# Rack actuator for air dampers

**Who needs it and why**
- We sell ventilation controls to installers under our own brand and have them made under contract.
- We need an electric rack-and-pinion actuator that pushes and pulls slide dampers and valves in building ducts. Installers fit it once and rarely return.

**Performance**
- 450 N in push and pull, over a 300 mm stroke, in 450 s.
- Holds its place against 450 N with the supply off.
- 100 to 240 V AC, 50/60 Hz; at most 3 W running.
- There is no earth wire on site, so it must be protection class II.

**On site**
- Direction can be reversed from outside with a screwdriver.
- The fitter can free the rack by hand, without tools and with at most 30 N, and can leave it free.
- End positions can be set in steps of 25 mm or less.

**Fit**
- Couples to the damper's 8 mm pin.
- Mounts on a flat plate with M6 screws that can be reached with the actuator in place.
- Body without the rack: at most 200 x 90 x 90 mm.
- Length with the rack drawn in: at most 480 mm.
- Mass with cable: at most 1.4 kg.
- Cable: 1 m, three cores of 0.75 mm² (neutral and one line for each direction). It must stand a 60 N pull.

**Environment**
- -30 to +50 °C, up to 95% relative humidity.
- Electrical parts protected to IP54.

**Volume**
- 20,000 a year.
- A version with a second cable will follow and should share parts.

The designer's answer:

**What 450 N asks of the drive**

300 mm in 450 s is 0.667 mm/s, so the output is only 450 × 0.000667 = 0.3 W. The difficulty is reduction. A 14-tooth pinion of module 1 moves the rack 44 mm per turn. It needs 450 N × 7 mm = 3.15 N m at 0.91 rpm.

A mains synchronous motor would run 20% faster at 60 Hz than at 50 Hz, and one winding doesn't suit 100 to 240 V. I take a 12 V brushless motor behind an off-line converter. It is rated 4.5 mN m at 2,130 rpm, which sets the ratio near 2,346.

**Rack at the bottom, motor on top**

The rack passes right through the body, so the stroke doesn't set the body's length. If the motor module stood beside the gearbox, the width would be 64 + 80 = 144 mm, against 90 allowed. Stacked, the body is 80 mm wide and 81.4 mm high.

The rack could lie above or below the gears. Below, its middle is 9 mm above the mounting face, and the mounting screws see a moment of only 450 × 9 = 4 N m.

**A rack of two strips**

The rack must reach 62 mm ahead of the pinion when drawn in and 71.5 mm behind it when fully out, to stay in the rear guide. With 300 mm of stroke that makes 433.5 mm.

Blanking an 8 mm bar of C45 this long needs about 900 mm × 8 mm × 500 N/mm² = 3.6 MN. Two 4 mm strips need half of that each. Seven flush rivets join them. The teeth are cut with both strips as one pack, then induction-hardened. The tooth load is 450/(7.4 × 1) = 61 N/mm² of face width times module.

Fully out, about 328 mm stands free between the front guide and the damper's pin. Suppose the strips slide on each other and a stop hole ran the whole length. The pinned buckling load is still π² × 210,000 × 84/328² = 1.6 kN, above the 750 N at which the drive stalls.

The upper strip has M4 holes every 20 mm. Two screws in them meet the middle plate at the ends of travel, and moving a screw resets an end position.

**Keeping the rack in mesh**

The teeth push the rack aside with 450 × tan 20° = 164 N. A 10 mm roller opposite the pinion takes this. Two sintered, hardened guides stop the rack from tilting, with 0.15 mm play on each side. The lower strip keeps its full width to the tail, so the rear guide still holds it at full stroke.

**Seven spur stages**

A self-locking worm as the first stage would hold the load, but it loses over half its input. I expect a greased spur train to be about half efficient. With a worm in place of its first stage the motor would need 3.15 N m/2,346/(0.55 × 0.45) = 5.4 mN m, too much for its rating. So all seven stages are spur gears: 34:11, 50:14, 54:15, 44:15, 42:16, 46:18 and 48:16.

At 450 N the motor needs 3.15 N m/2,346/0.5 + 0.2 mN m = 2.9 mN m. Starting against its detent of up to 1.2 takes 4.1. The driver's current limit gives 4.7.

The four slow stages are steel. Their tooth forces at 450 N, before losses, are about 185, 68, 21 and 7 N. The output wheel and second gear are sintered. The smaller third and fourth gears are metal injection moulded. The three fast stages carry a few newtons and are moulded in acetal and polyamide by turns.

Polyamide swells in damp air. The 46-tooth wheel is therefore moulded 0.1 mm small in radius.

**Holding without a brake**

A brake would add a coil and draw power. The motor's detent is at least 1.0 mN m. Without friction, 450 N would bring back 3.15 N m/2,346 = 1.34 mN m, so the detent alone is not enough. With friction I estimate 0.65 to 0.87 mN m. This depends on the grease and must be tested.

**Plates, posts and pins**

Three stamped 2 mm plates on headed, riveted posts form the frame. The middle plate, which takes the end stops, is S355. The other two are galvanised. The second, third and fourth gears run on hardened pins held in both the middle and top plates, whose holes are reamed as a pair. The output shaft runs in polymer bushes. If all forces lined up, the lower bush would see 474 N, or 474/(6 × 2.6) = 30 N/mm² between the chamfers.

**Letting go by hand**

Release could act at the output wheel or among the fast gears. At the output wheel the teeth press with 185 N and are 6.4 mm wide. At the module's drive wheel they press with about 3 N and overlap by 2.2 mm. So the button slides the small gear there, along its fixed pin, by up to 4.5 mm.

Let go, the button springs back at once. The gear has its own light spring and follows when its pointed teeth find a gap. Pushing the button's skirt in while it is down hooks it at 3.95 mm.

At the bottom the hand meets 19 N from the main spring, 3.4 N from the gear's spring and about 3 N from the seal, 25 N in all.

**Sealing what carries mains**

A wiper can't seal on teeth and a row of holes, so I leave the gearbox open and seal only the motor module. One 3 mm shaft leaves it, through an O-ring. A foam cord in the seam is squeezed from 2 to 1.35 mm. The selector and button have O-rings.

The housings are moulded in flame-retardant PC-ABS. A glass-filled gear carrier walls the board off from that shaft, which can be touched from outside.

**Cable and plug**

The bend relief is moulded on to the cable, and its inner flange takes pull and twist. Three tinned bronze forks grip pins on the board. A spring tongue on the module latches the block. The module base has a second tongue for the two-cable version. Nothing in the cabling moves with the rack.

**Assembly and service**

1. Rivet the lower posts to the base plate. Add bush, roller, guides and the riveted rack.
2. Add the middle plate with its posts and pins. The output shaft, 16.6 mm across its teeth, drops through an 18 mm hole.
3. Set the slow gears, then the top plate and shell.
4. Build and close the motor module, seat it, and screw it on from below.
5. Plug in the cable and fit the stop screws.

All housing screws are reached from the mounting side, so the cover can't be taken off while the actuator is mounted. A screwdriver on the tongue frees the plug.

**Check against the brief**

- Force 450 N: met by calculation, with a stall near 750 N. Starting torque has the thinnest margin, 4.1 against 4.7 mN m. It rests on the estimated efficiency, so starts in the cold must be tested.
- Stroke 300 mm: met, between the stop screws.
- 450 s: met at 2,134 rpm.
- Holding with the supply off: to be tested. This is the main risk.
- 100 to 240 V: to be tested.
- 3 W: to be tested. The motor's shaft gives 0.65 W, which leaves 2.3 W for losses.
- Class II: to be tested.
- Direction from outside: met, by a screwdriver slot with two positions.
- Release at 30 N: met by calculation, 25 N. It latches, but play, bending and creep eat into the 1.75 mm of spare travel, so this needs a long test.
- End steps: met, 20 mm against 25 allowed.
- Damper pin: met, with an 8.2 mm hole.
- M6 mounting: met. Three 6.4 mm holes lie clear of the housing. The tail's channel is 11 mm wide, so it takes a 10 mm cap head but no 12 mm washer.
- Body: met, 178.5 x 80 x 81.4 mm including feet and bend relief, within 200 x 90 x 90.
- Length drawn in: met, 433.5 mm of at most 480.
- Mass: met, 1.215 kg, under the 1.4 kg limit.
- Cable, 1 m with three cores: met. The 60 N pull is to be tested.
- Temperature and humidity: to be tested, after one change. At 95% humidity PA6 can grow by about 2%. That is 0.24 mm on the 46-tooth wheel's radius of 11.9 mm, but the mesh has only 0.22 mm of radial room. The wheel should be moulded in PA12, which swells far less. The rack is only blackened and greased, so the test must cover rust too.
- IP54: to be tested on the motor module. The open gearbox relies on grease.
- Life without return visits: not shown. The brief gives no number of strokes, so the buyer must name one for a wear test.
- 20,000 a year: the processes suit it; not costed.
- Second cable: partly met. The base is ready, but the cover needs a second recess and the board a second set of pins.

One more point is open: at full stroke the rear guide has only about 6.5 mm of flat contact left on the rack. The damper's pin lies 5.7 mm off the pitch line, which loads this contact with 450 × 5.7/67 = 38 N, or 38/(6.5 × 4) = 1.5 N/mm². If it wears in the stroke test, the rack's tail must grow longer.

design.py (build123d, millimetres) builds the pieces and their assembly, and ends with product, the parts list, where each made piece names the folder of its shop programs. Its other words: bodies: what moves as one, the first standing still; joins: how the copies of a body hold; joints: a tree, each at 0 in the pose drawn; after: joints that move first; holds_by: the pair that keeps a setting, or hand, or load; stops: copies that meet at the end of a range; couples: gears, screws, belts and cables; springs: their two ends; cables: drawn only; order: each copy with the way it comes from, and how far; show: about six seconds of the product at work; stands: false if it is held, hung or bolted down; mounted: what a wall, door or bench holds; in_place: wound, tied or threaded where it sits; limbs: a latch, tab or flap that bends as part of its piece; carries: the load of its use; yearly: how many are made in a year; spec: the ratings, loads, sizes and flows of such a product; drives: what moves each axis; tools: tool points with their payload; tolerances: datums, sizes and fits that matter, by piece. Part 1 of 3:

FILE: design.py
"""Linear rack actuator for air dampers: 450 N, 300 mm stroke in 450 s, 100 to 240 V AC.

x runs along the rack towards its tail, from the shell's front face; y = 0 is the centre line; z = 0 is the mounting face.
Plates and housings keep this origin; gears, pins and posts stand on their own axes.
"""
import math

from build123d import *


UP = (Align.CENTER, Align.CENTER, Align.MIN)
CUT = Mode.SUBTRACT
DRAFT = 0.6  # on hidden moulded faces


def polar(centre, radius, angle):
    return (centre[0] + radius * math.cos(math.radians(angle)), centre[1] + radius * math.sin(math.radians(angle)))


def direction(start, end):
    return math.degrees(math.atan2(end[1] - start[1], end[0] - start[0]))


def slope(angle):
    return math.tan(math.radians(angle))


def both_sides(half):
    """A closed outline from its +y half."""
    return half + [(x, -y, *r) for x, y, *r in reversed(half)]


# ---- Rack: two riveted strips; sizes along it count from the head's end
STROKE, FORCE, SPEED = 300, 450, 100 / 150
STROKE_OUT = 42.5
RACK_L, STRIP_T, RACK_Z = 433.5, 4, 5
RACK_TOP = RACK_Z + 2 * STRIP_T
RACK_X = -32 - STROKE_OUT
RACK_MODULE, RACK_TEETH, FIRST_TOOTH = 1, 102, 55.6
BACK_Y, TIP_Y, TAIL_Y, HEAD_HALF = -19, -4.7, -7.3, 8.1
PITCH_Y = TIP_Y - RACK_MODULE
LAST_GAP = FIRST_TOOTH + (RACK_TEETH - 0.5) * math.pi * RACK_MODULE
RACK_HEAD = [(29.7, TIP_Y, 1.5), (26.2, HEAD_HALF, 1.5), (0, HEAD_HALF, 1.2), (0, -HEAD_HALF, 1.2), (14.2, -HEAD_HALF, 3), (17, BACK_Y, 4)]
UPPER_BLANK = RACK_HEAD + [(RACK_L, BACK_Y, 1.5), (RACK_L, TAIL_Y, 1.5), (LAST_GAP, TAIL_Y, 0.3), (LAST_GAP - 0.9, TIP_Y)]
LOWER_BLANK = RACK_HEAD + [(RACK_L, BACK_Y, 1.5), (RACK_L, TIP_Y, 1.5)]  # its tail keeps the teeth's width, and so stays guided to the stroke's end
EDGE_BREAK, STOP_BREAK = 0.3, 0.2  # chamfers on the rack's two outer faces: round the outline, the teeth and the head's holes, and in the stop holes
KEYHOLE = [(8, 8.2), (11.5, 5)]  # place and diameter; it takes the damper's 8 mm pin
COUPLING_HOLE = (22, 6.1)
STOP_Y, STOP_FIRST, STOP_PITCH, STOP_COUNT, STOP_THREAD, STOP_CLEAR = -13.7, 28.5, 20, 21, 4, 4.3
STOP_HOLES = [(STOP_FIRST + k * STOP_PITCH, STOP_Y) for k in range(STOP_COUNT)]
STOP_HEAD, STOP_HEAD_H, STOP_L = 5.5, 2.4, 6
RIVET_D, RIVET_HEAD, RIVET_DIMPLE = 3.5, 4.8, (1.6, 0.3)
RIVETS = [(21, -9.8)] + [(STOP_FIRST + (k + 0.5) * STOP_PITCH, STOP_Y) for k in (3, 6, 9, 12, 15, 19)]

# ---- Steel frame: base, middle and top plate on riveted posts
PLATE_T, PRESS_FIT, BUSH_FIT, BOSS_ROOM, LEAD_IN = 2, 0.04, 0.03, 0.04, 0.3
BASE_Z, MID_Z, TOP_Z = 1.3, 13.3, 33.7  # undersides
BASE_TOP, MID_TOP, TOP_TOP = BASE_Z + PLATE_T, MID_Z + PLATE_T, TOP_Z + PLATE_T
EAR_X, EAR_Y, MOUNT_HOLE, TAIL_END, TAIL_HALF = -8.3, 32.5, 6.4, 162.5, 26.5
TAIL_HOLE = (154.5, 5)
MOUNT_HOLES = [(EAR_X, EAR_Y), (EAR_X, -EAR_Y), TAIL_HOLE]
BASE_OUTLINE = both_sides([(-2.5, 22.5, 4), (-15, 28.3, 4), (-15, 38, 4), (115.5, 38, 2), (119, TAIL_HALF, 1), (TAIL_END, TAIL_HALF, 3)])
FOOT_RAMP = 30  # the three feet are pressed down to the mounting face
FRONT_STOP = RACK_X + STROKE_OUT + STOP_FIRST + STOP_HEAD / 2
REAR_STOP = FRONT_STOP + (STOP_COUNT - 1) * STOP_PITCH - STOP_HEAD - STROKE
STOP_WAY, STOP_MOUTH = 6.5, 12  # widths of the rear screw head's way and of its funnel
MID_OUTLINE = [(2.8, 37, 2), (2.8, STOP_Y + 3, 1), (FRONT_STOP, STOP_Y + 3, 1), (FRONT_STOP, STOP_Y - 3, 1), (2.8, STOP_Y - 3, 1), (2.8, -37, 2), (116, -37, 2),
               (116, STOP_Y - STOP_MOUTH / 2, 1), (108, STOP_Y - STOP_WAY / 2, 2), (REAR_STOP, STOP_Y - STOP_WAY / 2, 2.7), (REAR_STOP, STOP_Y + STOP_WAY / 2, 2.7),
               (102, STOP_Y + STOP_WAY / 2, 2), (110, STOP_Y + STOP_MOUTH / 2, 1), (110, 6, 2), (116, 12, 2), (116, 37, 2)]
TOP_OUTLINE = both_sides([(2.8, 37, 2), (45, 37, 2), (52, 30.5, 2), (118, 30.5, 2), (118, 3.5, 1), (110, 3.5, 3)])
POST_D, SPIGOT_D, POST_HEAD, POST_SUNK = 7, 4, 5.6, 5.2
GUIDE_X, GUIDE_L, GUIDE_W, GUIDE_H, GUIDE_R, GUIDE_PLAY = (12, 100), 17, 10.8, 9, 2, 0.15
GUIDE_BORE, GUIDE_BRIDGE, GUIDE_FLOOR = POST_D + 0.2, 11, RACK_Z - BASE_TOP - 0.03
GUIDE_POST_Y = (BACK_Y - GUIDE_PLAY - GUIDE_W / 2, TIP_Y + GUIDE_PLAY + GUIDE_W / 2)
LOWER_POSTS = [(x, y) for x in GUIDE_X for y in GUIDE_POST_Y] + [(20, 31), (100, 31)]
UPPER_POSTS = both_sides([(7.8, 31), (111, 24)])
MODULE_SCREWS, MODULE_SCREW_L = [(68, 24), (90, 24), (82, -24), (68, -24)], 9.5
COVER_SCREWS, COVER_SCREW_L, COVER_SCREW_Z = [(58.5, -22.5), (80, 22.5), (113.5, 0)], 25, 50
SEAL_WASHER = (3, 6, 0.8)  # bore, outside, thickness; under each cover screw's head
SCREW_CLEAR, SCREW_PILOT, ACCESS_HOLE = 3.2, 2.4, 6.5  # all seven screws go in from below, through holes in the plates

# ---- Gear train, from the rack back to the motor: module, teeth of the pinion, teeth of its wheel
# Greased for life: all teeth, pins, journals and thrust faces, the rack's guides, the release slider and the three O-rings take a
# synthetic grease with PTFE (PAO, NLGI 1, -50 to +120 C, safe on PC-ABS and NBR), 3 g in all, for a friction of 0.1.
RACK_PINION, RACK_SHIFT = 14, 0.3
STAGES = [(1, 11, 34), (0.6, 14, 50), (0.5, 15, 54), (0.5, 15, 44), (0.5, 16, 42), (0.5, 18, 46), (0.5, 16, 48)]  # 2346 : 1 in all
STAGE_SHIFT = [0.35, 0.3, 0.3, 0.3, 0.2, 0, 0.2]  # profile shift of the pinion; its wheel has the opposite
STAGE_WAY = [-62, 47.7, 104.8, 0, -45, 10, 30]  # direction from the wheel's axis to its pinion's
BACKLASH = 0.05  # off each gear's teeth
WHEEL_BACKLASH = [BACKLASH] * 3 + [0.12] + [BACKLASH] * 3  # more where the module meets the gearbox: those centres may close by 0.23
SWELL_SHIFT = [0] * 5 + [-0.2, 0]  # further profile shift of a wheel: the sliding gear's is moulded small, as polyamide grows in damp air
AXES = [(30, PITCH_Y + RACK_MODULE * (RACK_PINION / 2 + RACK_SHIFT))]
PHASES = [math.degrees((AXES[0][0] - RACK_X - FIRST_TOOTH - math.pi * RACK_MODULE / 2) / (-RACK_MODULE * RACK_PINION / 2)) - 90]
for (module, pinion_teeth, wheel_teeth), way in zip(STAGES, STAGE_WAY):
    AXES.append(polar(AXES[-1], module * (pinion_teeth + wheel_teeth) / 2, way))
    PHASES.append(way + 180 - (180 - wheel_teeth * (way - PHASES[-1])) / pinion_teeth)
OUTPUT, SECOND, THIRD, FOURTH, MODULE_OUT, SLIDING, FIRST, MOTOR = AXES
GEAR_PLAY, PIN_GRIP = 0.05, 0.03  # bores and plates have the nominal size; a pin is ground under it where it runs, and over it at its foot
PIN_D = {SECOND: 5, THIRD: 4, FOURTH: 3}
PEDESTAL = {SECOND: (7.5, 1.1), THIRD: (6.4, 7), FOURTH: (5.6, 9)}  # diameter and height of the shoulder on which each pin stands on the middle plate
HUB_D = {SECOND: 9.4, THIRD: 8, FOURTH: 6.4}
SPACER = (5.3, 10, 3)  # bore, outside, length; over the second gear
LOWER_BUSH, UPPER_BUSH, MODULE_BUSH = (6, 8, 4, 12, 1), (4, 5.5, 3, 9.5, 0.75), (3, 6, 4, 9, 1.5)  # bore, outside, length, flange, its thickness
JOURNAL_PLAY = 0.04
PINION_Z, WHEEL_Z, WHEEL_W, SPLINE_D, NECK_D = BASE_TOP + LOWER_BUSH[4] + 0.1, 16.6, 6.4, 15, 8
SECOND_Z = (MID_TOP + PEDESTAL[SECOND][1] + 0.1, 23.4, 27.4, TOP_Z - SPACER[2] - 0.2)  # pinion, wheel, hub
THIRD_Z = (MID_TOP + PEDESTAL[THIRD][1] + 0.1, 27.9, 30.9, TOP_Z - 0.2)  # pinion, wheel, hub
FOURTH_Z = (MID_TOP + PEDESTAL[FOURTH][1] + 0.1, 27.4, 31.3, TOP_Z - 0.2)  # wheel, pinion, hub
ROLLER_D, ROLLER_PIN, ROLLER_SPIGOT = 10, 5, 4  # it backs the rack opposite the pinion
ROLLER = (OUTPUT[0], BACK_Y - ROLLER_D / 2)
PINION_HOLE, CENTRE_HOLE = 18, 1.6

# ---- Gearbox shell
SHELL_PLAN = both_sides([(0, 40, 2.5), (119, 40, 2.5), (123.3, 26, 3)])  # at the parting line
SHELL_ROOM = both_sides([(1.9, 38.25, 1), (117.4, 38.25, 1), (121.3, 25.6, 2)])  # at the lower edge
SHELL_Z, SHELL_SPLIT, RIM_Z, SHOULDER_T = 0.6, 16.2, 36.8, 1.4
SHELL_DRAFT_UP, SHELL_DRAFT_DOWN = 2.2, 1.2
SEAT_FRONT, SEAT_REAR = (50.3, 41.1), (123.5, 37.2)  # x and z of the module's sloping seat
SEAT_HALF, SHOULDER_HALF, RAMP_X, SHOULDER_DROP = 31.7, 38.1, 44, 1.2
WINDOW = both_sides([(4.6, 34.8, 1), (RAMP_X, 34.8), (SEAT_FRONT[0] - 0.1, 25.4)])
PANEL_HALF, PANEL_TOP, PANEL_T = 26, 23, 2
RACK_GAP = 0.8

# ---- Motor module
MODULE_FRONT, MODULE_REAR, MODULE_HALF, MODULE_FLAT, FACET = 50, 122.8, 32, 25.4, 1.7
MODULE_PLAN = both_sides([(MODULE_FRONT, MODULE_FLAT, 2), (MODULE_FRONT + FACET, MODULE_HALF, 2), (MODULE_REAR - FACET, MODULE_HALF, 2), (MODULE_REAR, MODULE_FLAT, 2)])
SEAM_Z, COVER_TOP, CROWN, CROWN_FLAT, WALL, MODULE_DRAFT = 56.8, 79.3, 0.9, 23, 2.1, 1.2
COVER_FILLET, ROOT_FILLET = 1.1, 0.5  # inside the cover's corners, and where its two pockets meet the walls
SPIGOT_IN, FLOOR_Z, SEAM_GAP, REAR_EXTRA = 1.5, TOP_TOP + 2, 0.25, 0.7
# The seam's gasket lies on a ledge, in a groove between the base's lip and the carrier's rim; the cover's tongue squeezes it by a third
SEAL_PLAN = [(x - REAR_EXTRA * (x > MODULE_FRONT + FACET), *rest) for x, *rest in MODULE_PLAN]
LIP_W, LEDGE_Z, SEAM_FOAM_W, SEAM_FOAM_T, SEAM_ROOM = 0.9, 53.8, 1.5, 2, 1.35
LEDGE_IN = LIP_W + 0.05 + SEAM_FOAM_W
GROOVE_X, GROOVE_Z = (56.4, 68, 78, 83), (61.6, 66.4, 72.5)  # foot, top of the pocket, tip of the funnel
DIMPLE, DIMPLE_D, GATE_PIP = (93.5, -4.2), 7, 2.4
CARRIER_Z, CARRIER_T, CARRIER_RIM, CARRIER_SCREW = 56.2, 2, LEDGE_Z + 0.2, (106.8, -22.5)  # the screw holds it down against the release spring
CARRIER_TOP = CARRIER_Z + CARRIER_T
BOARD_Z, BOARD_T = 61.5, 1.6
BOARD_TOP = BOARD_Z + BOARD_T
BOARD_RESTS, SWITCH_REST = both_sides([(113.5, 24.5)]), (57, 12)
BOARD_X, BOARD_HALF, BOARD_HOLE = (53.8, 118.5), 28.5, 5.6
REGISTER_H, REGISTER_PLAY, REGISTER_SLIP, COVER_POST_D = 1.4, 0.1, 0.6, 8.2  # two of the carrier's bosses pass the board and enter the cover's posts, so that plug and selector find their parts
MODULE_BOSS_D, SHIFT_BOSS_D = 9, 5.4  # both locate the module in the top plate
FAST_PIN, FAST_PLAY, FAST_GRIP, FAST_ROOM = 2, 0.1, 0.02, 0.15  # a fast gear's pin: its play in the gear, its grip in the base, its room in the carrier
FIRST_PIN_L, FIRST_PIN_Z, FIRST_SEAT = 20, TOP_TOP + 1, 54.4  # the fast gears and their seats
FIRST_Z = (39.4, 42.2, 50, FIRST_SEAT - 0.25)  # wheel, pinion, hub
SLIDING_Z = (47, 49.5, 52.2)  # wheel, pinion
DRIVE_Z = (50, 52.7, CARRIER_Z - 0.4)  # wheel, hub
POINT_H, POINT_LAND = 0.2, 0.2  # the tooth ends that slide into mesh are pointed, to this share of their thickness
MODULE_PINION_Z, COLLAR_D, KNURL_D = (24, 27.8), 6, 2.6
CLIP_GROOVE, CLIP_SLOT = 2.8, 0.5  # DIN 471; a shallow groove, as the overhung pinion bends the shaft most beside its bush
CLIP_T, CLIP_BACK, CLIP_LUG, CLIP_LUG_W, CLIP_GAP, CLIP_HOLE = 0.4, 0.8, 1.9, 1.7, 0.8, 1
MODULE_BUSH_Z, SHAFT_SEAL_SEAT = 39, 4.75  # the 3 x 1 O-ring is squeezed 10%, and drags about 0.5 mN m
CLIP_Z = MODULE_BUSH_Z + MODULE_BUSH[4] + 0.05
BELL_D, BELL_Z, MOTOR_BASE_D, MOTOR_BASE_H, MOTOR_SHAFT, MOTOR_FLAT, MOTOR_PILOT = 21, 43.2, 16, 3, 2, 0.7, 5
MOTOR_PINION_Z = (39, 42.8)
MOTOR_SCREWS = [polar(MOTOR, 6, angle) for angle in (0, 180)]
LEAD_WAY, LEAD_HOLE, LEAD_NOTCH = (MOTOR[0], MOTOR[1] + 6.5), (8.4, 5.2), 3  # the motor's plug passes the carrier's hole
MOTOR_SOCKET = (LEAD_WAY[0] + 8, LEAD_WAY[1])

# ---- Release button: pressed down about 3 mm it frees the gears, and let go it springs back.
# To lock it, its skirt is pushed in while it is down, and hooks under two noses; the next press lets the skirt spring out again.
BUTTON_TRAVEL, LATCH_TRAVEL, LATCH_ANGLE, LATCH_SWING = 4.5, 3.95, 25, 4
BUTTON_FRONT, BUTTON_REAR, BUTTON_TIP = 87.3, 102.6, (92.6, -9.3)
BUTTON_DISH = (1.5, -13.8, 0.2)  # margin, inner end and depth of the finger's recess
SKIRT_Y, SKIRT_T, SKIRT_Z, BUTTON_T, BUTTON_GAP = -34.2, 1.2, 62.4, 3, 0.3
SLOT_X, SLOT_W, SLOT_Z = (90.9, 98.9), 2.3, (64.3, 74.4)
SILL_Z = SLOT_Z[0] + SKIRT_T * slope(LATCH_ANGLE)  # each slot's sill rises inwards to this edge, as a hook
NOSE_W, NOSE_Y, NOSE_Z = SLOT_W - 0.6, SKIRT_Y + SKIRT_T + 0.2, SILL_Z - BUTTON_TRAVEL + 0.35
SLIDER_T, SLIDER_HUB, SLIDER_TUBE, SLIDER_FOOT = 3, 10.6, 8.6, 42.7  # its tube runs in the base's cup, 29 below the top of the cover's sleeve
SLIDER_RIB_W, SLIDER_RIB_H, SLIDER_RIB_END = 2, 3, 5.4  # a rib under its arm, from the hub to that far from the shift pin, keeps it straight against the gear spring
STEM, STEM_D = (96.5, -21), 6.65  # under the button's middle
PEG_D, STEM_GROOVE, SLEEVE_D, SLEEVE_Z = 4.2, (69.1, 71.1), STEM_D, 64.5  # a greased 4 x 1.5 O-ring between button and slider runs in the cover's sleeve, squeezed 18%, and drags 3 N
POCKET_Z = COVER_TOP - BUTTON_T - BUTTON_TRAVEL - 0.3
SPRING_Z, SPRING_D, SPRING_WIRE, SPRING_COILS, SPRING_FREE = (FLOOR_Z, 54.2), 5.8, 0.7, 10, 24  # 12 to 19 N
# The sliding gear runs on a fixed pin and has a light spring of its own, so that the button returns even while the teeth stand end on end
SHIFT_PIN_Z, SHIFT_PIN_L, GEAR_WASHER = TOP_Z + 0.7, 24, (2.2, 5, 0.3)
GEAR_SPRING_Z, GEAR_SPRING_D, GEAR_SPRING_WIRE, GEAR_SPRING_COILS, GEAR_SPRING_FREE = (38.3, SLIDING_Z[0] - GEAR_WASHER[2]), 4, 0.35, 6, 11.4  # 1.4 to 3.4 N

# ---- Direction selector
SELECTOR, SELECTOR_D, SELECTOR_ANGLE, SELECTOR_TURN = (60.6, 15.8), 10, 112.5, 45
SWITCH_W, SWITCH_H, SWITCH_SHAFT, SWITCH_FLAT, SWITCH_SHAFT_H = 9, 4, 4, 1.2, 6
SELECTOR_CORD, SELECTOR_BORE, SELECTOR_GROOVE, SELECTOR_LIP, SELECTOR_FLANGE = 1.5, 12.4, 1.9, 1.2, 14  # its greased O-ring is squeezed 20%, and fills 78% of the groove
RING_LEAD, RING_LEAD_ANGLE, RING_LEAD_ROUND = 1.2, 18, 0.2  # the seat's mouth is wider than the ring and leads it in, to ISO 3601-2
RING_MOUTH = SELECTOR_BORE + 2 * RING_LEAD * slope(RING_LEAD_ANGLE)
SELECTOR_SEAT = COVER_TOP - SELECTOR_LIP - SELECTOR_GROOVE - RING_LEAD
LUG_HALF, LUG_STOP = 20, 30  # degrees

# ---- Connector block and cable
PLUG_Y, PLUG_HALF, PLUG_FRONT, PLUG_REAR, PLUG_TOP, PLUG_Z = -14.3, 13.4, 104.5, 131.6, 81.4, 49  # sizes at its lower edge
PLUG_DRAFT, PLUG_WALL, PLUG_ROUND, PLUG_BEVEL = 1.5, 1.7, 2.6, (3, 0.6)
PLUG_FILLET = 0.8  # inside its corners
LABEL_X, LABEL_HALF, LABEL_DEPTH = (107.4, 127.4), 9, 0.15
FLAP_Z, LEG_X = COVER_TOP + 0.4, MODULE_REAR + 0.3
BOX_X, BOX_HALF, BOX_WALL, RECESS_Z = 107.9, 10.8, 1.5, 68.3
HOLDER_Z, HOLDER_T, HOLDER_LEAN, BOND_LINE = RECESS_Z + 1.7, 1.5, 3, 0.05
POLE_X, POLE_PITCH, POLE_PIN, POLE_HOLE, POLE_TOP = 114, 5.08, 1.14, 1.8, 75.5
POLES = [(POLE_X, PLUG_Y + k * POLE_PITCH) for k in (-1, 0, 1)]
SHROUD_Z, SHROUD_HOLE = RECESS_Z - 1.6, 2.3
GASKET, GASKET_SLOT, GASKET_T, GASKET_SHIFT = (12.9, 22), (5.6, 16.2), 2.5, 0.5
CONTACT_T, CONTACT_TAIL, CONTACT_GAP = 0.6, 127.6, 0.9
KEY_X, KEY_H, CONTACT_FLOAT = (119.9, 121.1), 2.8, 0.25  # a web of the holder stands in each contact's notch
CABLE_Z, CABLE_D, CORE_D, WIRE_D, SHEATH_END = 62.4, 6, 2.2, 1.1, 7
CORE_Y = [WIRE_D / 2 + CONTACT_T / 2 - POLE_PITCH, WIRE_D / 2 + CONTACT_T / 2, POLE_PITCH - WIRE_D / 2 - CONTACT_T / 2]  # each wire lies against its contact's side
RELIEF_L, RELIEF_GROOVES = 32.3, (20.3, 23.3, 26.3, 29.3)
RELIEF_NECK, RELIEF_SQUEEZE, RELIEF_FLANGE, RELIEF_IN = 12.6, 0.3, (21.2, 14.4), (-3.2, -1.9)  # its rectangular inner flange takes pull and twist
RELIEF_X = PLUG_REAR - (CABLE_Z - PLUG_Z) * slope(PLUG_DRAFT)
PLUG_RIB_X = MODULE_REAR - (HOLDER_Z - SEAM_Z) * slope(DRAFT) - 0.04  # the holder's ribs press on the module's seam, so that the gasket can't tip the block
TONGUE_W, TONGUE_T, TONGUE_LEAN, HOOK_OUT = 10, 1.2, 3.2, 1.3  # a spring tongue on the module's rear wall latches the block, until a screwdriver presses it in
TONGUE_X, TONGUE_FOOT, TONGUE_ROOT, TONGUE_TIP = 124.4, 37.5, 39, 53  # its outer face at the root, and its heights
HOOK_Z, HOOK_ANGLE, CATCH_HALF, CATCH_TOP = PLUG_Z + HOLDER_T + 0.03, 10, TONGUE_W / 2 + 0.3, TONGUE_TIP + 0.6  # hook and ledge are undercut, so that a pull draws them together
HOOK_X = TONGUE_X + (HOOK_Z - TONGUE_ROOT) * slope(TONGUE_LEAN)
TINE = [(1.4, 78, 0.4), (1.4, 72.8), (1.8, 71.8, 0.2), (1.2, 71.8), (CONTACT_GAP / 2, 72.9, 0.4), (0.8, 73.9, 0.4), (0.8, 78, 0.5)]  # from the pin's axis
CONTACT_Z = (HOLDER_Z + HOLDER_T + 0.05, FLAP_Z - 0.2)
NOTCH = [(CONTACT_Z[0], 0.3), (CONTACT_Z[0] + KEY_H + 0.3, 0.3)]
CONTACT_OUTLINE = [(POLE_X - TINE[0][0], CONTACT_Z[1], 0.4), *[(POLE_X - x, *z) for x, *z in TINE[1:]], *[(POLE_X + x, *z) for x, *z in reversed(TINE)], (117, 78, 0.4), (117, CONTACT_Z[0], 0.4),
                   *[(KEY_X[0] - CONTACT_FLOAT, *z) for z in NOTCH], *[(KEY_X[1] + CONTACT_FLOAT, *z) for z in reversed(NOTCH)],
                   (125, CONTACT_Z[0], 0.4), (125.5, CABLE_Z - 2, 0.4), (CONTACT_TAIL, CABLE_Z - 2, 0.4), (CONTACT_TAIL, CONTACT_Z[1], 0.4)]


# ---- Sketches and features that several pieces share
def outline(points, inset=0):
    """A polygon, moved in by inset; a third number rounds that corner."""
    with BuildSketch() as sketch:
        corners = [p[:2] for p in points]
        turning = sum(a[0] * b[1] - b[0] * a[1] for a, b in zip(corners, corners[1:] + corners[:1]))
        Polygon(*(corners if turning > 0 else corners[::-1]), align=None)
        if inset:
            offset(amount=-inset, kind=Kind.INTERSECTION)
        for x, y, *radius in points:
            if radius:
                fillet(sketch.vertices().sort_by_distance((x, y, 0))[0], max(radius[0] - inset, 1.2) if inset else radius[0])
    return sketch.face()


def rectangle(x0, x1, y0, y1, radius=0):
    return [(x, y, radius) if radius else (x, y) for x, y in ((x0, y0), (x1, y0), (x1, y1), (x0, y1))]


def prism(face, z0, z1, draft=0, mode=Mode.ADD):
    """Extrudes a plan from z0 to z1, narrowing by the draft."""
    start = face.moved(Pos(0, 0, z0))
    return extrude(start if z1 > z0 else -start, abs(z1 - z0), taper=draft, mode=mode)


def across(points, y0, y1, mode=Mode.ADD):
    """Extrudes a side view (x, z) from y0 to y1."""
    return extrude(Plane.XZ.offset(-y0) * outline(points), abs(y1 - y0), dir=(0, y1 - y0, 0), mode=mode)


def along(points, x0, x1, mode=Mode.ADD):
    """Extrudes an end view (y, z) from x0 to x1."""
    return extrude(Plane.YZ.offset(x0) * outline(points), abs(x1 - x0), dir=(x1 - x0, 0, 0), mode=mode)


def boss(places, d, z0, z1, draft=0, mode=Mode.ADD):
    """Round bosses or holes of diameter d at z0, narrowing towards z1 by the draft."""
    height = abs(z1 - z0)
    with Locations(*[Location((*place, z0), (0 if z1 > z0 else 180, 0, 0)) for place in places]):
        return Cone(d / 2, d / 2 - height * slope(draft), height, align=UP, mode=mode) if draft else Cylinder(d / 2, height, align=UP, mode=mode)


def turned(profile, mode=Mode.ADD):
    """Revolves a half section (radius, z) about z."""
    return revolve(Plane.XZ * outline(profile), Axis.Z, mode=mode)


def lead_in(places, d, z, way, size=LEAD_IN):
    """Chamfers the mouths of holes that run from z upwards (way 1) or downwards (-1)."""
    boss(places, d + 2 * size, z, z + way * size, 45, CUT)


def involute(module, teeth, shift=0, thin=BACKLASH, share=1):
    """A 20 degree spur gear with a tooth on +x; share narrows each tooth about its middle."""
    pitch = module * teeth / 2
    base, tip, root = pitch * math.cos(math.radians(20)), pitch + module * (1 + shift), pitch - module * (1.25 - shift)
    start = base if base > root + 0.1 else root

    def half(r):
        pressure = math.acos(min(base / r, 1))
        return share * math.degrees((module * (math.pi / 2 + 2 * shift * slope(20)) - thin) / (2 * pitch) + slope(20) - math.radians(20) - math.tan(pressure) + pressure)

    with BuildSketch() as sketch:
        with BuildLine():
            for k in range(teeth):
                at = lambda r, angle: polar((0, 0), r, k * 360 / teeth + angle)
                for side in (-1, 1):
                    ThreePointArc(*[at(r, side * half(r)) for r in (start, 0.55 * start + 0.45 * tip, tip)])
                    if start > root:
                        Line(at(root, side * half(start)), at(start, side * half(start)))
                ThreePointArc(at(tip, -half(tip)), at(tip, 0), at(tip, half(tip)))
                ThreePointArc(at(root, half(start)), at(root, 180 / teeth), at(root, 360 / teeth - half(start)))
        make_face()
    face = sketch.face()
    return face if face.normal_at().Z > 0 else -face


def pinion(stage, share=1):
    return involute(STAGES[stage][0], STAGES[stage][1], STAGE_SHIFT[stage], share=share)


def wheel(stage, share=1):
    return involute(STAGES[stage][0], STAGES[stage][2], SWELL_SHIFT[stage] - STAGE_SHIFT[stage], WHEEL_BACKLASH[stage], share)


def pointed(teeth, stage, z0, z1):
    """Tooth ends that narrow from z0 to a ridge at z1."""
    add(Solid.make_loft([teeth(stage, share).outer_wire().moved(Pos(0, 0, z)) for share, z in ((1, z0), (POINT_LAND, z1))], ruled=True))


def flatted(d, flat):
    """A D-shaped shaft or bore; the flat lies that far from the axis, on +x."""
    with BuildSketch() as sketch:
        Circle(d / 2)
        with Locations((flat + d / 2, 0)):
            Rectangle(d, d, mode=CUT)
    return sketch.face()


def seat_z(x):
    return SEAT_FRONT[1] + (x - SEAT_FRONT[0]) * (SEAT_REAR[1] - SEAT_FRONT[1]) / (SEAT_REAR[0] - SEAT_FRONT[0])


def crown(down=0, low=40):
    """End view of all that lies under the cover's top, which falls away to both sides."""
    top, edge = COVER_TOP - down, MODULE_HALF + 4
    fall = CROWN * (edge - CROWN_FLAT) / (MODULE_HALF - CROWN_FLAT)
    return [(-edge, low), (edge, low), (edge, top - fall), (CROWN_FLAT, top, 12), (-CROWN_FLAT, top, 12), (-edge, top - fall)]


O = [(0, 0)]


# ---- Rack
def gap_half(depth):
    """Half the width of a gap between the rack's teeth, that far below the pitch line."""
    return math.pi * RACK_MODULE / 4 + BACKLASH / 2 - depth * slope(20)


def toothed_strip(blank, stop_hole, outer):
    """outer: the height of the face that lies open to the hand, and has its edges broken."""
    pitch, inward = math.pi * RACK_MODULE, -1 if outer else 1
    section = [(side * gap_half(depth), -depth) for side, depth in ((-1, 1.25), (1, 1.25), (1, -1.2), (-1, -1.2))]
    with BuildPart() as gap:
        prism(outline(section), 0, STRIP_T)
        prism(outline(section, -EDGE_BREAK), outer, outer + inward * EDGE_BREAK, 45)
    with BuildPart() as strip:
        prism(outline(blank), 0, STRIP_T)
        chamfer(strip.edges().filter_by_position(Axis.Z, outer, outer), EDGE_BREAK)
        for x, d in (*KEYHOLE, COUPLING_HOLE):
            boss([(x, 0)], d, 0, STRIP_T, mode=CUT)
            lead_in([(x, 0)], d, outer, inward, EDGE_BREAK)
        boss(STOP_HOLES, stop_hole, 0, STRIP_T, mode=CUT)
        lead_in(STOP_HOLES, stop_hole, outer, inward, STOP_BREAK)
        with Locations(*[Location((x, y, outer), (0 if outer else 180, 0, 0)) for x, y in RIVETS]):
            CounterSinkHole(RIVET_D / 2, RIVET_HEAD / 2, STRIP_T, 90)
        with Locations(*[(FIRST_TOOTH + (k - 0.5) * pitch, PITCH_Y) for k in range(RACK_TEETH + 1)]):  # teeth cut after blanking, not fine-blanked
            add(gap.part, mode=CUT)
    return strip.part


def make_upper_rack_strip():
    """Its row of holes is tapped for the stop screws. The teeth of both strips are cut as one pack, and induction-hardened."""
    return toothed_strip(UPPER_BLANK, STOP_THREAD, STRIP_T)


def make_lower_rack_strip():
    return toothed_strip(LOWER_BLANK, STOP_CLEAR, 0)


def make_rack_rivet():
    r, head, length = RIVET_D / 2, RIVET_HEAD / 2, 2 * STRIP_T
    end = [(head - 0.3, 0), (head - 0.1, 0.2), (r, head - r)]
    with BuildPart() as rivet:
        turned([(0, 0), *end, *[(x, length - z) for x, z in reversed(end)], (RIVET_DIMPLE[0] / 2, length), (0, length - RIVET_DIMPLE[1])])
    return rivet.part


def make_stop_screw():
    r = STOP_THREAD / 2
    with BuildPart() as screw:
        turned([(0, -STOP_L), (r - 0.5, -STOP_L), (r, 0.5 - STOP_L), (r, 0), (STOP_HEAD / 2, 0), (STOP_HEAD / 2, STOP_HEAD_H, 0.8), (0, STOP_HEAD_H)])
        with BuildSketch(Plane.XY.offset(STOP_HEAD_H)):  # ISO 10664 T15 recess
            Circle(1.65)
            with PolarLocations(1.85, 6):
                Circle(0.65, mode=CUT)
        extrude(amount=-1.6, mode=CUT)
    return screw.part


# ---- Frame
def feet(grow):
    """Plans of the base plate's three feet: two ears and the channel in the tail."""
    ears = [rectangle(-40, EAR_X + 6, *sorted((side * (EAR_Y - 6.3), side * 60)), 5.5) for side in (1, -1)]
    channel = rectangle(TAIL_HOLE[0] - 22, TAIL_END + 30, TAIL_HOLE[1] - 5.5, TAIL_HOLE[1] + 5.5, 5)
    return [outline(plan, -grow) for plan in (*ears, channel)]


def base_face(top, reach=0):
    """All that lies under the base plate's upper or lower face."""
    z = BASE_TOP if top else BASE_Z
    grow = BASE_Z / slope(FOOT_RAMP) + (0 if top else PLATE_T * slope(FOOT_RAMP / 2))
    with BuildPart() as block:
        prism(outline(rectangle(-25 - reach, TAIL_END + 10 + reach, -48 - reach, 48 + reach)), -20, z)
        for upper, lower in zip(feet(grow), feet(grow - BASE_Z / slope(FOOT_RAMP))):
            loft([upper.moved(Pos(0, 0, z)), lower.moved(Pos(0, 0, z - BASE_Z))], ruled=True, mode=CUT)
    return block.part


BASE_PIERCED = [(place, MOUNT_HOLE) for place in MOUNT_HOLES] + [(place, SPIGOT_D) for place in LOWER_POSTS] + [(place, ACCESS_HOLE) for place in MODULE_SCREWS + COVER_SCREWS]
BASE_REAMED = [(OUTPUT, LOWER_BUSH[1]), (ROLLER, ROLLER_SPIGOT)]
MID_PIERCED = [(place, SPIGOT_D) for place in LOWER_POSTS + UPPER_POSTS] + [(OUTPUT, PINION_HOLE)] + [(place, ACCESS_HOLE) for place in MODULE_SCREWS + COVER_SCREWS[:2]]
PIN_HOLES = list(PIN_D.items())
MID_REAMED = PIN_HOLES + [(ROLLER, ROLLER_SPIGOT + 0.1)]
TOP_PIERCED = [(SLIDING, SHIFT_BOSS_D + 0.3)] + [(place, SCREW_CLEAR) for place in MODULE_SCREWS] + [(place, ACCESS_HOLE) for place in COVER_SCREWS[:2]]
TOP_REAMED = [(OUTPUT, UPPER_BUSH[1]), (MODULE_OUT, MODULE_BOSS_D)] + PIN_HOLES


def make_base_plate():
    upper, lower = base_face(True), base_face(False)
    with BuildPart() as plate:
        prism(outline(BASE_OUTLINE), -1, BASE_TOP + 1)
        add(upper, mode=Mode.INTERSECT)
        add(lower, mode=CUT)
        for place, d in BASE_PIERCED + BASE_REAMED:
            boss([place], d, -1, BASE_TOP, mode=CUT)
    return plate.part


def make_middle_plate():
    """It carries the gear pins and roofs the rack; its tongue and the end of its slot are the rack's end stops."""
    with BuildPart() as plate:
        prism(outline(MID_OUTLINE), 0, PLATE_T)
        for place, d in MID_PIERCED + MID_REAMED:
            boss([place], d, 0, PLATE_T, mode=CUT)
    return plate.part


def make_top_plate():
    with BuildPart() as plate:
        prism(outline(TOP_OUTLINE), 0, PLATE_T)
        for place, d in TOP_PIERCED + TOP_REAMED:
            boss([place], d, 0, PLATE_T, mode=CUT)
        with Locations(*[(x, y, PLATE_T) for x, y in UPPER_POSTS]):
            CounterSinkHole(SPIGOT_D / 2, POST_SUNK / 2, PLATE_T, 90)
        for place, d in PIN_HOLES:
            lead_in([place], d, 0, 1)
    return plate.part


LOWER_POST_L, UPPER_POST_L, HEAD_H = MID_Z - BASE_TOP, TOP_Z - MID_TOP, 0.8


def make_lower_post():
    r, s, head, top = POST_D / 2, SPIGOT_D / 2, POST_HEAD / 2, LOWER_POST_L + PLATE_T
    with BuildPart() as post:
        turned([(0, -PLATE_T - HEAD_H), (head, -PLATE_T - HEAD_H, 0.4), (head, -PLATE_T), (s, -PLATE_T), (s, 0), (r, 0, 0.3), (r, LOWER_POST_L, 0.3),
                (s, LOWER_POST_L), (s, top), (head, top), (head, top + HEAD_H, 0.4), (0, top + HEAD_H)])
    return post.part


def make_upper_post():
    """Its upper end is spread flush into the top plate by a ring punch."""
    r, s, head, top = POST_D / 2, SPIGOT_D / 2, POST_HEAD / 2, UPPER_POST_L + PLATE_T
    with BuildPart() as post:
        turned([(0, -PLATE_T - HEAD_H), (head, -PLATE_T - HEAD_H, 0.4), (head, -PLATE_T), (s, -PLATE_T), (s, 0), (r, 0, 0.3), (r, UPPER_POST_L, 0.3), (s, UPPER_POST_L),
                (s, top - POST_SUNK / 2 + s), (POST_SUNK / 2, top), (2.1, top), (1.75, top - 0.35), (1.4, top), (0, top)])
    return post.part


def guide_shoes():
    return [outline(rectangle(-GUIDE_L / 2, GUIDE_L / 2, y - GUIDE_W / 2, y + GUIDE_W / 2, GUIDE_R)) for y in GUIDE_POST_Y]


def guide_bridge():
    return outline(rectangle(-GUIDE_BRIDGE / 2, GUIDE_BRIDGE / 2, BACK_Y - GUIDE_PLAY, TIP_Y + GUIDE_PLAY))


def make_rack_guide():
    with BuildPart() as guide:
        for shoe in guide_shoes():
            prism(shoe, 0, GUIDE_H)
        prism(guide_bridge(), 0, GUIDE_FLOOR)
        boss([(0, y) for y in GUIDE_POST_Y], GUIDE_BORE, 0, GUIDE_H, mode=CUT)
    return guide.part


def pin_profile(d, shoulder, height, length, stock=0):
    """Half section of a pin whose shoulder stands on one plate and whose ends lie in two; stock is left on the ends for grinding."""
    foot, r, low, top = (d + PIN_GRIP) / 2 + stock, (d - GEAR_PLAY) / 2 + stock, -PLATE_T, length + PLATE_T
    return [(0, low), (foot - LEAD_IN, low), (foot, low + LEAD_IN), (foot, 0), (shoulder / 2, 0), (shoulder / 2, height), (r, height), (r, top - LEAD_IN), (r - LEAD_IN, top), (0, top)]


ROLLER_PIN_SIZES = (ROLLER_SPIGOT, ROLLER_PIN - GEAR_PLAY, LOWER_POST_L - 0.1, LOWER_POST_L)
GEAR_PIN_SIZES = {axis: (d, *PEDESTAL[axis], UPPER_POST_L) for axis, d in PIN_D.items()}


def make_pin(sizes):
    with BuildPart() as pin:
        turned(pin_profile(*sizes))
    return pin.part


def make_roller_pin():
    return make_pin(ROLLER_PIN_SIZES)


def make_second_gear_pin():
    return make_pin(GEAR_PIN_SIZES[SECOND])


def make_third_gear_pin():
    return make_pin(GEAR_PIN_SIZES[THIRD])


def make_fourth_gear_pin():
    return make_pin(GEAR_PIN_SIZES[FOURTH])


def make_backing_roller():
    bore, r, length = ROLLER_PIN / 2, ROLLER_D / 2, LOWER_POST_L - 0.3
    with BuildPart() as roller:
        turned([(bore, 0), (r, 0), (r, length), (bore, length)])
    return roller.part


# ---- Slow gears, in steel
def output_profile(stock=0):
    """Half section of the output shaft before its teeth are cut; stock is left on the journals and the spline for grinding."""
    lower, upper = (LOWER_BUSH[0] - JOURNAL_PLAY) / 2 + stock, (UPPER_BUSH[0] - JOURNAL_PLAY) / 2 + stock
    tip, spline, neck = RACK_MODULE * (RACK_PINION / 2 + 1 + RACK_SHIFT), (SPLINE_D + PRESS_FIT) / 2 + stock, NECK_D / 2
    z0, z1, z2, z3 = 1, WHEEL_Z + WHEEL_W, TOP_Z - UPPER_BUSH[4] - 0.2, TOP_TOP - 0.1
    return [(0, z0), (lower - 0.4, z0), (lower, z0 + 0.4), (lower, PINION_Z), (tip, PINION_Z), (tip, WHEEL_Z), (spline, WHEEL_Z), (spline, z1 - 0.4), (spline - 0.4, z1),
            (neck, z1, 0.8), (neck, z2), (upper, z2), (upper, z3 - 0.4), (upper - 0.4, z3), (0, z3)]


def make_output_shaft():
    """The rack's pinion; its teeth run on, turned down, as a spline for the output wheel."""
    with BuildPart() as shaft:
        turned(output_profile())
        prism(involute(RACK_MODULE, RACK_PINION, RACK_SHIFT), 0, TOP_TOP, mode=Mode.INTERSECT)
        top = output_profile()[-1][1]
        turned([(0, top), (0, top - CENTRE_HOLE / 2 / slope(30)), (CENTRE_HOLE / 2, top)], CUT)
    return shaft.part


def spline_bore():
    with BuildSketch() as spline:
        add(involute(RACK_MODULE, RACK_PINION, RACK_SHIFT, -0.02))
        Circle(SPLINE_D / 2, mode=Mode.INTERSECT)
        Circle(RACK_MODULE * (RACK_PINION / 2 - 1.1 + RACK_SHIFT))
    return spline.face()


def make_output_wheel():
    with BuildPart() as gear:
        prism(wheel(0), 0, WHEEL_W)
        prism(spline_bore(), 0, WHEEL_W, mode=CUT)
    return gear.part


def make_second_gear():
    z = [level - SECOND_Z[0] for level in SECOND_Z]
    with BuildPart() as gear:
        prism(pinion(0), 0, z[1])
        prism(wheel(1), z[1], z[2])
        boss(O, HUB_D[SECOND], z[2], z[3])
        boss(O, PIN_D[SECOND], 0, z[3], mode=CUT)
    return gear.part


def make_third_gear():
    z = [level - THIRD_Z[0] for level in THIRD_Z]
    with BuildPart() as gear:
        prism(pinion(1), 0, z[1])
        prism(wheel(2), z[1], z[2])
        boss(O, HUB_D[THIRD], z[2], z[3], 1)
        boss(O, PIN_D[THIRD], 0, z[3], mode=CUT)
    return gear.part


def make_fourth_gear():
    z = [level - FOURTH_Z[0] for level in FOURTH_Z]
    with BuildPart() as gear:
        prism(wheel(3), 0, z[1])
        prism(pinion(2), z[1], z[2])
        boss(O, HUB_D[FOURTH], z[2], z[3], 1)
        boss(O, PIN_D[FOURTH], 0, z[3], mode=CUT)
    return gear.part


def module_shaft_profile():
    """Half section of the module's output shaft before its teeth are cut."""
    module, teeth, _ = STAGES[3]
    tip, r, knurl, end = module * (teeth / 2 + 1 + STAGE_SHIFT[3]), (MODULE_BUSH[0] - JOURNAL_PLAY) / 2, KNURL_D / 2, FAST_PIN / 2
    (z0, z1), collar, top = MODULE_PINION_Z, TOP_Z + 0.05, CARRIER_TOP
    return [(0, z0), (tip, z0), (tip, z1), (COLLAR_D / 2, z1), (COLLAR_D / 2, collar), (r, collar), (r, CLIP_Z), (CLIP_GROOVE / 2, CLIP_Z), (CLIP_GROOVE / 2, CLIP_Z + CLIP_SLOT), (r, CLIP_Z + CLIP_SLOT),
            (r, DRIVE_Z[0]), (knurl, DRIVE_Z[0]), (knurl, DRIVE_Z[2] - 0.6), (end, DRIVE_Z[2]), (end, top - 0.3), (end - 0.3, top), (0, top)]


def make_module_shaft():
    with BuildPart() as shaft:
        turned(module_shaft_profile())
        prism(pinion(3), 0, BOARD_Z, mode=Mode.INTERSECT)
    return shaft.part


# ---- Fast gears, moulded in acetal and polyamide by turns
def make_drive_wheel():
    z = [level - DRIVE_Z[0] for level in DRIVE_Z]
    with BuildPart() as gear:
        prism(wheel(4), POINT_H, z[1])
        pointed(wheel, 4, POINT_H, 0)
        boss(O, 6.4, z[1], z[2], 1)
        boss(O, KNURL_D - 0.08, 0, z[2], mode=CUT)
    return gear.part


def make_sliding_gear():
    z = [level - SLIDING_Z[0] for level in SLIDING_Z]
    with BuildPart() as gear:
        prism(wheel(5), 0, z[1])
        prism(pinion(4), z[1], z[2] - POINT_H)
        pointed(pinion, 4, z[2] - POINT_H, z[2])
        boss(O, FAST_PIN + FAST_PLAY, 0, z[2], mode=CUT)
    return gear.part


def make_first_gear():
    z = [level - FIRST_Z[0] for level in FIRST_Z]
    with BuildPart() as gear:
        prism(wheel(6), 0, z[1])
        prism(pinion(5), z[1], z[2])
        boss(O, 5.4, z[2], z[3], 1)
        boss(O, FAST_PIN + FAST_PLAY, 0, z[3], mode=CUT)
    return gear.part


def make_motor_pinion():
    """It is pressed on until its hub meets the rotor's bell."""
    width, length = MOTOR_PINION_Z[1] - MOTOR_PINION_Z[0], BELL_Z - MOTOR_PINION_Z[0]
    with BuildPart() as gear:
        prism(pinion(6), 0, width)
        boss(O, 5, width, length)
        prism(flatted(MOTOR_SHAFT - 0.05, MOTOR_FLAT - 0.02), 0, length, mode=CUT)
    return gear.part


# ---- Gearbox shell
def rim_z(x):
    """The rim is level in front, and falls towards the rear."""
    return RIM_Z - SHOULDER_DROP * max(x - SEAT_FRONT[0], 0) / (SEAT_REAR[0] - SEAT_FRONT[0])


def shell_roof(rows, edge):
    """A loft through end views: x, height of the seat, and height of both shoulders at the edge."""
    sections = [[(x, -edge, -5), (x, edge, -5), (x, edge, low), (x, SEAT_HALF, seat), (x, -SEAT_HALF, seat), (x, -edge, low)] for x, seat, low in rows]
    return Solid.make_loft([Wire.make_polygon(corners) for corners in sections], ruled=True)


def rack_opening(front):
    """In front it hugs the rack, with a notch for the stop screw; the rear one takes the screw wherever the free tail has swung."""
    y0, y1, top = BACK_Y - RACK_GAP, TIP_Y + RACK_GAP, RACK_TOP + 0.6
    roof = [(y1, top), (STOP_Y + 3.9, top), (STOP_Y + 3.5, SHELL_SPLIT), (STOP_Y - 3.5, SHELL_SPLIT), (STOP_Y - 3.9, top), (y0, top)] if front else [(y1, SHELL_SPLIT), (y0, SHELL_SPLIT)]
    return [(y0 - 0.2, -1), (y1 + 0.2, -1), *roof]


def make_shell():
    (x0, z0), x1 = SEAT_FRONT, SEAT_REAR[0] + 2
    with BuildPart() as hump:
        add(shell_roof([(RAMP_X - 0.3, RIM_Z - 0.1, RIM_Z - 0.15), (x0, z0, RIM_Z - 0.1), (x1, seat_z(x1), rim_z(x1) - 0.1)], SHOULDER_HALF))
        prism(outline(SHELL_PLAN), SHELL_SPLIT, 45, SHELL_DRAFT_UP, Mode.INTERSECT)
    with BuildPart() as room:
        add(shell_roof([(-5, TOP_TOP, TOP_TOP), (RAMP_X + 2, TOP_TOP, TOP_TOP), (x0 + 2, z0 - SHOULDER_T, RIM_Z - SHOULDER_T), (x1, seat_z(x1) - SHOULDER_T, rim_z(x1) - SHOULDER_T)], SHOULDER_HALF + 0.2))
        prism(outline(SHELL_ROOM), SHELL_Z, 45, DRAFT, Mode.INTERSECT)
        prism(outline(both_sides([(RAMP_X - 2, 36.3), (RAMP_X + 1, 36.3), (53, 32.3), (125, 32.3)])), 43, TOP_TOP, 1, CUT)
    with BuildPart() as shell:
        prism(outline(SHELL_PLAN), SHELL_SPLIT, 45, SHELL_DRAFT_UP)
        across([(-5, 0), (x1, 0), (x1, rim_z(x1)), (x0 + 3, RIM_Z, 100), (-5, RIM_Z)], -45, 45, Mode.INTERSECT)
        fillet([e for e in shell.edges() if e.bounding_box().min.Z > TOP_Z and not (e.length > 70 and 40 < e.center().X < 60 and abs(e.center().Y) < 1)], 1)
        add(hump.part)
        prism(outline(SHELL_PLAN), SHELL_SPLIT, SHELL_Z, SHELL_DRAFT_DOWN)
        along([(-PANEL_HALF, 0), (PANEL_HALF, 0), (PANEL_HALF, PANEL_TOP, 1.5), (-PANEL_HALF, PANEL_TOP, 1.5)], 1, -PANEL_T)
        fillet([e for e in shell.faces().sort_by(Axis.X)[0].edges() if e.center().Z > 1], 0.7)
        add(room.part, mode=CUT)
        prism(outline(rectangle(-0.2, 3, 2 - PANEL_HALF, PANEL_HALF - 2)), 0, PANEL_TOP - 2, DRAFT, CUT)
        prism(outline(WINDOW, -0.1), 42, TOP_TOP, 1, CUT)
        prism(outline(MODULE_PLAN, SPIGOT_IN - 0.05), 42, TOP_TOP, 1, CUT)
        for x0, x1, half in ((-3, 4, 38.1), (115, 125, TAIL_HALF + 0.4)):
            along([(-half - 0.08, -1), (half + 0.08, -1), (half, BASE_TOP + 0.1), (-half, BASE_TOP + 0.1)], x0, x1, CUT)
            along(rack_opening(x0 < 0), x0, x1, CUT)
    return shell.part

# ---- Motor module
def tongue_channel(y):
    """End view of the shallow channel in the rear wall, into which the tongue gives way."""
    half, flare = TONGUE_W / 2 + 0.6, (SEAM_Z - TONGUE_ROOT) * slope(TONGUE_LEAN)
    return [(y - half, TONGUE_ROOT), (y + half, TONGUE_ROOT), (y + half + flare, SEAM_Z), (y - half - flare, SEAM_Z)]


def under_hook(out, rise=0):
    """A point on the slanted line of the hook's underside, so far out from the tongue."""
    return (HOOK_X + out, HOOK_Z + rise - out * slope(HOOK_ANGLE))


def make_module_base():
    with BuildPart() as room:
        prism(outline(SEAL_PLAN, LEDGE_IN), LEDGE_Z, FLOOR_Z, DRAFT)
        fillet(room.edges().group_by(Axis.Z)[0], 0.4)
        prism(outline(SEAL_PLAN, LIP_W), SEAM_Z, LEDGE_Z, DRAFT)
    with BuildPart() as channel:
        along(tongue_channel(0), MODULE_REAR - 1, MODULE_REAR + 1)
        across([(MODULE_REAR - REAR_EXTRA + 0.18, TONGUE_ROOT), (MODULE_REAR + 1, TONGUE_ROOT), (MODULE_REAR + 1, SEAM_Z), (MODULE_REAR - REAR_EXTRA, SEAM_Z)], -10, 10, Mode.INTERSECT)
    with BuildPart() as tongue:
        face = lambda z: TONGUE_X + (z - TONGUE_ROOT) * slope(TONGUE_LEAN)
        across([(MODULE_REAR - 1, TONGUE_FOOT), (face(TONGUE_FOOT), TONGUE_FOOT), (HOOK_X, HOOK_Z), under_hook(HOOK_OUT), (HOOK_X + HOOK_OUT, HOOK_Z + 0.3), (HOOK_X - 0.2, TONGUE_TIP),
                (face(TONGUE_TIP) - TONGUE_T, TONGUE_TIP), (TONGUE_X - TONGUE_T, TONGUE_ROOT, 0.4), (MODULE_REAR - 1, TONGUE_ROOT)], -TONGUE_W / 2, TONGUE_W / 2)
        half = TONGUE_W / 2
        along([(-half, TONGUE_FOOT), (half, TONGUE_FOOT), (half, TONGUE_ROOT), (half - 0.2, TONGUE_TIP), (0.2 - half, TONGUE_TIP), (-half, TONGUE_ROOT)], 120, 130, Mode.INTERSECT)
    with BuildPart() as base:
        prism(outline(MODULE_PLAN), SEAM_Z, 30, MODULE_DRAFT)
        across([(45, 25), (128, 25), (128, seat_z(128) + 0.05), (45, seat_z(45) + 0.05)], -40, 40, CUT)
        prism(outline(MODULE_PLAN, SPIGOT_IN + 0.1), 43, TOP_TOP, 1)
        with Locations((0, PLUG_Y), (0, -PLUG_Y)):  # the second serves the versions with two cables
            add(channel.part, mode=CUT)
            add(tongue.part)
        add(room.part, mode=CUT)
        # Posts for carrier, board and cover, and blind bosses for the module's own screws
        boss(COVER_SCREWS, 9, FLOOR_Z, COVER_SCREW_Z + 2, DRAFT)
        boss(COVER_SCREWS, 6.8, COVER_SCREW_Z + 2, CARRIER_Z, DRAFT)
        boss(COVER_SCREWS[:2], 5.4, CARRIER_Z, CARRIER_Z + 1.5, 1)
        boss(COVER_SCREWS, SCREW_CLEAR, COVER_SCREW_Z, CARRIER_Z + 1.5, -DRAFT, CUT)
        boss(COVER_SCREWS, SEAL_WASHER[1] + 0.6, TOP_TOP, COVER_SCREW_Z, DRAFT, CUT)
        boss(BOARD_RESTS, 3.4, FLOOR_Z, CARRIER_Z, DRAFT)
        screw_tip = CARRIER_TOP - MODULE_SCREW_L
        boss([CARRIER_SCREW], 6.6, FLOOR_Z, CARRIER_Z, DRAFT)
        boss([CARRIER_SCREW], SCREW_PILOT, CARRIER_Z, screw_tip - 1, 0.5, CUT)
        boss([CARRIER_SCREW], 3.2, TOP_TOP, screw_tip - 3, 1, CUT)
        boss(MODULE_SCREWS, 7, FLOOR_Z, TOP_Z + MODULE_SCREW_L + 3, DRAFT)
        boss(MODULE_SCREWS, SCREW_PILOT, TOP_TOP, TOP_Z + MODULE_SCREW_L + 1, 0.5, CUT)
        # Bearing seats
        boss([MODULE_OUT], 10, FLOOR_Z, MODULE_BUSH_Z, 1)
        boss([MODULE_OUT], MODULE_BOSS_D - BOSS_ROOM, TOP_TOP, TOP_Z + 0.2 + LEAD_IN)
        boss([MODULE_OUT], MODULE_BOSS_D - BOSS_ROOM, TOP_Z + 0.2 + LEAD_IN, TOP_Z + 0.2, 45)
        boss([MODULE_OUT], MODULE_BUSH[1], MODULE_BUSH_Z, 36.45, mode=CUT)
        boss([MODULE_OUT], SHAFT_SEAL_SEAT, 36.5, 35.1, mode=CUT)
        boss([MODULE_OUT], MODULE_BUSH[0] + 0.3, 36, TOP_Z, mode=CUT)
        boss([SLIDING], SHIFT_BOSS_D, FLOOR_Z, GEAR_SPRING_Z[0], 1)
        boss([SLIDING], SHIFT_BOSS_D, TOP_TOP, TOP_Z - 0.8)
        boss([SLIDING], FAST_PIN - FAST_GRIP, GEAR_SPRING_Z[0], SHIFT_PIN_Z, mode=CUT)
        boss([FIRST], 5.4, FLOOR_Z, FIRST_Z[0] - 0.1, 1)
        boss([FIRST], FAST_PIN - FAST_GRIP, FIRST_Z[0], FIRST_PIN_Z, mode=CUT)
        boss([MOTOR], 4, FLOOR_Z, MOTOR_PINION_Z[0] - 0.5)  # keeps the pinion on its shaft
        # The cup that guides the release slider and stops it with its rim, and the pip that centres the spring
        rim = CARRIER_Z - SLIDER_T - SLIDER_RIB_H - BUTTON_TRAVEL
        boss([STEM], SLIDER_TUBE + 3.4, FLOOR_Z, rim, DRAFT)
        boss([STEM], SLIDER_TUBE + 0.25, rim, FLOOR_Z, 0.5, CUT)
        lead_in([STEM], SLIDER_TUBE + 0.25, rim, -1)
        boss([STEM], SPRING_D - 2 * SPRING_WIRE - 0.6, FLOOR_Z, FLOOR_Z + 1.5, 10)
    return base.part


def make_seam_gasket():
    with BuildPart() as gasket:
        prism(outline(SEAL_PLAN, LEDGE_IN - SEAM_FOAM_W), 0, SEAM_FOAM_T)
        prism(outline(SEAL_PLAN, LEDGE_IN), 0, SEAM_FOAM_T, mode=CUT)
    return gasket.part


CARRIER_IN = LEDGE_IN + 0.2
LEAD_GAP = [(LEAD_WAY[0] + LEAD_NOTCH / 2, BOARD_HALF), (LEAD_WAY[0] + LEAD_NOTCH / 2, LEAD_WAY[1] - 3, 1.2)]
BOARD_PLAN = [*rectangle(*BOARD_X, -BOARD_HALF, BOARD_HALF, 1.5)[:3], *LEAD_GAP, *[(x - LEAD_NOTCH, *y) for x, *y in reversed(LEAD_GAP)], (BOARD_X[0], BOARD_HALF, 1.5)]


def far_slot(d, datum):
    """The second of two registers: a slot at the first cover screw, which points at the round seat."""
    with BuildSketch() as slot:
        with Locations(COVER_SCREWS[0]):
            SlotOverall(d + REGISTER_SLIP, d, rotation=direction(COVER_SCREWS[0], datum))
    return slot.face()


def make_gear_carrier():
    """It also walls the board off from the output shaft, which can be touched from outside."""
    (x, y), (w, l) = LEAD_WAY, LEAD_HOLE
    register, loose, top = BOARD_HOLE - REGISTER_PLAY, BOARD_HOLE - 0.6, BOARD_TOP + REGISTER_H
    with BuildPart() as carrier:
        prism(outline(SEAL_PLAN, CARRIER_IN), CARRIER_RIM, CARRIER_TOP, DRAFT)
        prism(outline(SEAL_PLAN, CARRIER_IN + 1.4), CARRIER_RIM, CARRIER_Z, DRAFT, CUT)
        boss(COVER_SCREWS, 8, CARRIER_TOP, BOARD_Z, 1)
        boss(COVER_SCREWS[::2], register, BOARD_Z, top - 0.5)
        boss(COVER_SCREWS[::2], register, top - 0.5, top, 30)
        boss([COVER_SCREWS[1]], loose, BOARD_Z, top, 1)
        boss([*BOARD_RESTS, SWITCH_REST], 3, CARRIER_TOP, BOARD_Z, 1)
        boss([FIRST], 5, CARRIER_Z, FIRST_SEAT, 1)
        boss([MODULE_OUT, SLIDING], 6, CARRIER_TOP, CARRIER_TOP + 2.4, 1)
        for axis, play, mouth, end in ((FIRST, FAST_ROOM, FIRST_SEAT, FIRST_PIN_Z + FIRST_PIN_L), (SLIDING, FAST_ROOM, CARRIER_Z, SHIFT_PIN_Z + SHIFT_PIN_L),
                                       (MODULE_OUT, FAST_PLAY, CARRIER_Z, CARRIER_TOP + 0.15)):
            boss([axis], FAST_PIN + play, mouth, end + 0.25, mode=CUT)
            lead_in([axis], FAST_PIN + play, mouth, 1, 0.5)
        boss([*COVER_SCREWS, CARRIER_SCREW], SCREW_CLEAR, CARRIER_Z, top, mode=CUT)
        boss([COVER_SCREWS[1]], 5.5, CARRIER_Z, CARRIER_Z + 1.7, mode=CUT)  # a round seat and a slot locate it on two of the base's posts
        prism(far_slot(5.5, COVER_SCREWS[1]), CARRIER_Z, CARRIER_Z + 1.7, mode=CUT)
        for places, d in (([STEM], STEM_D + 0.6), ([MOTOR], MOTOR_PILOT + 0.1), (MOTOR_SCREWS, 2.4)):
            boss(places, d, CARRIER_Z, CARRIER_TOP, mode=CUT)
            lead_in(places, d, CARRIER_Z, 1)
        lead_in(COVER_SCREWS[:2], 5.5, CARRIER_Z, 1)
        prism(outline(rectangle(x - w / 2, x + w / 2, y - l / 2, y + l / 2, 0.6)), CARRIER_Z, CARRIER_TOP, mode=CUT)
    return carrier.part
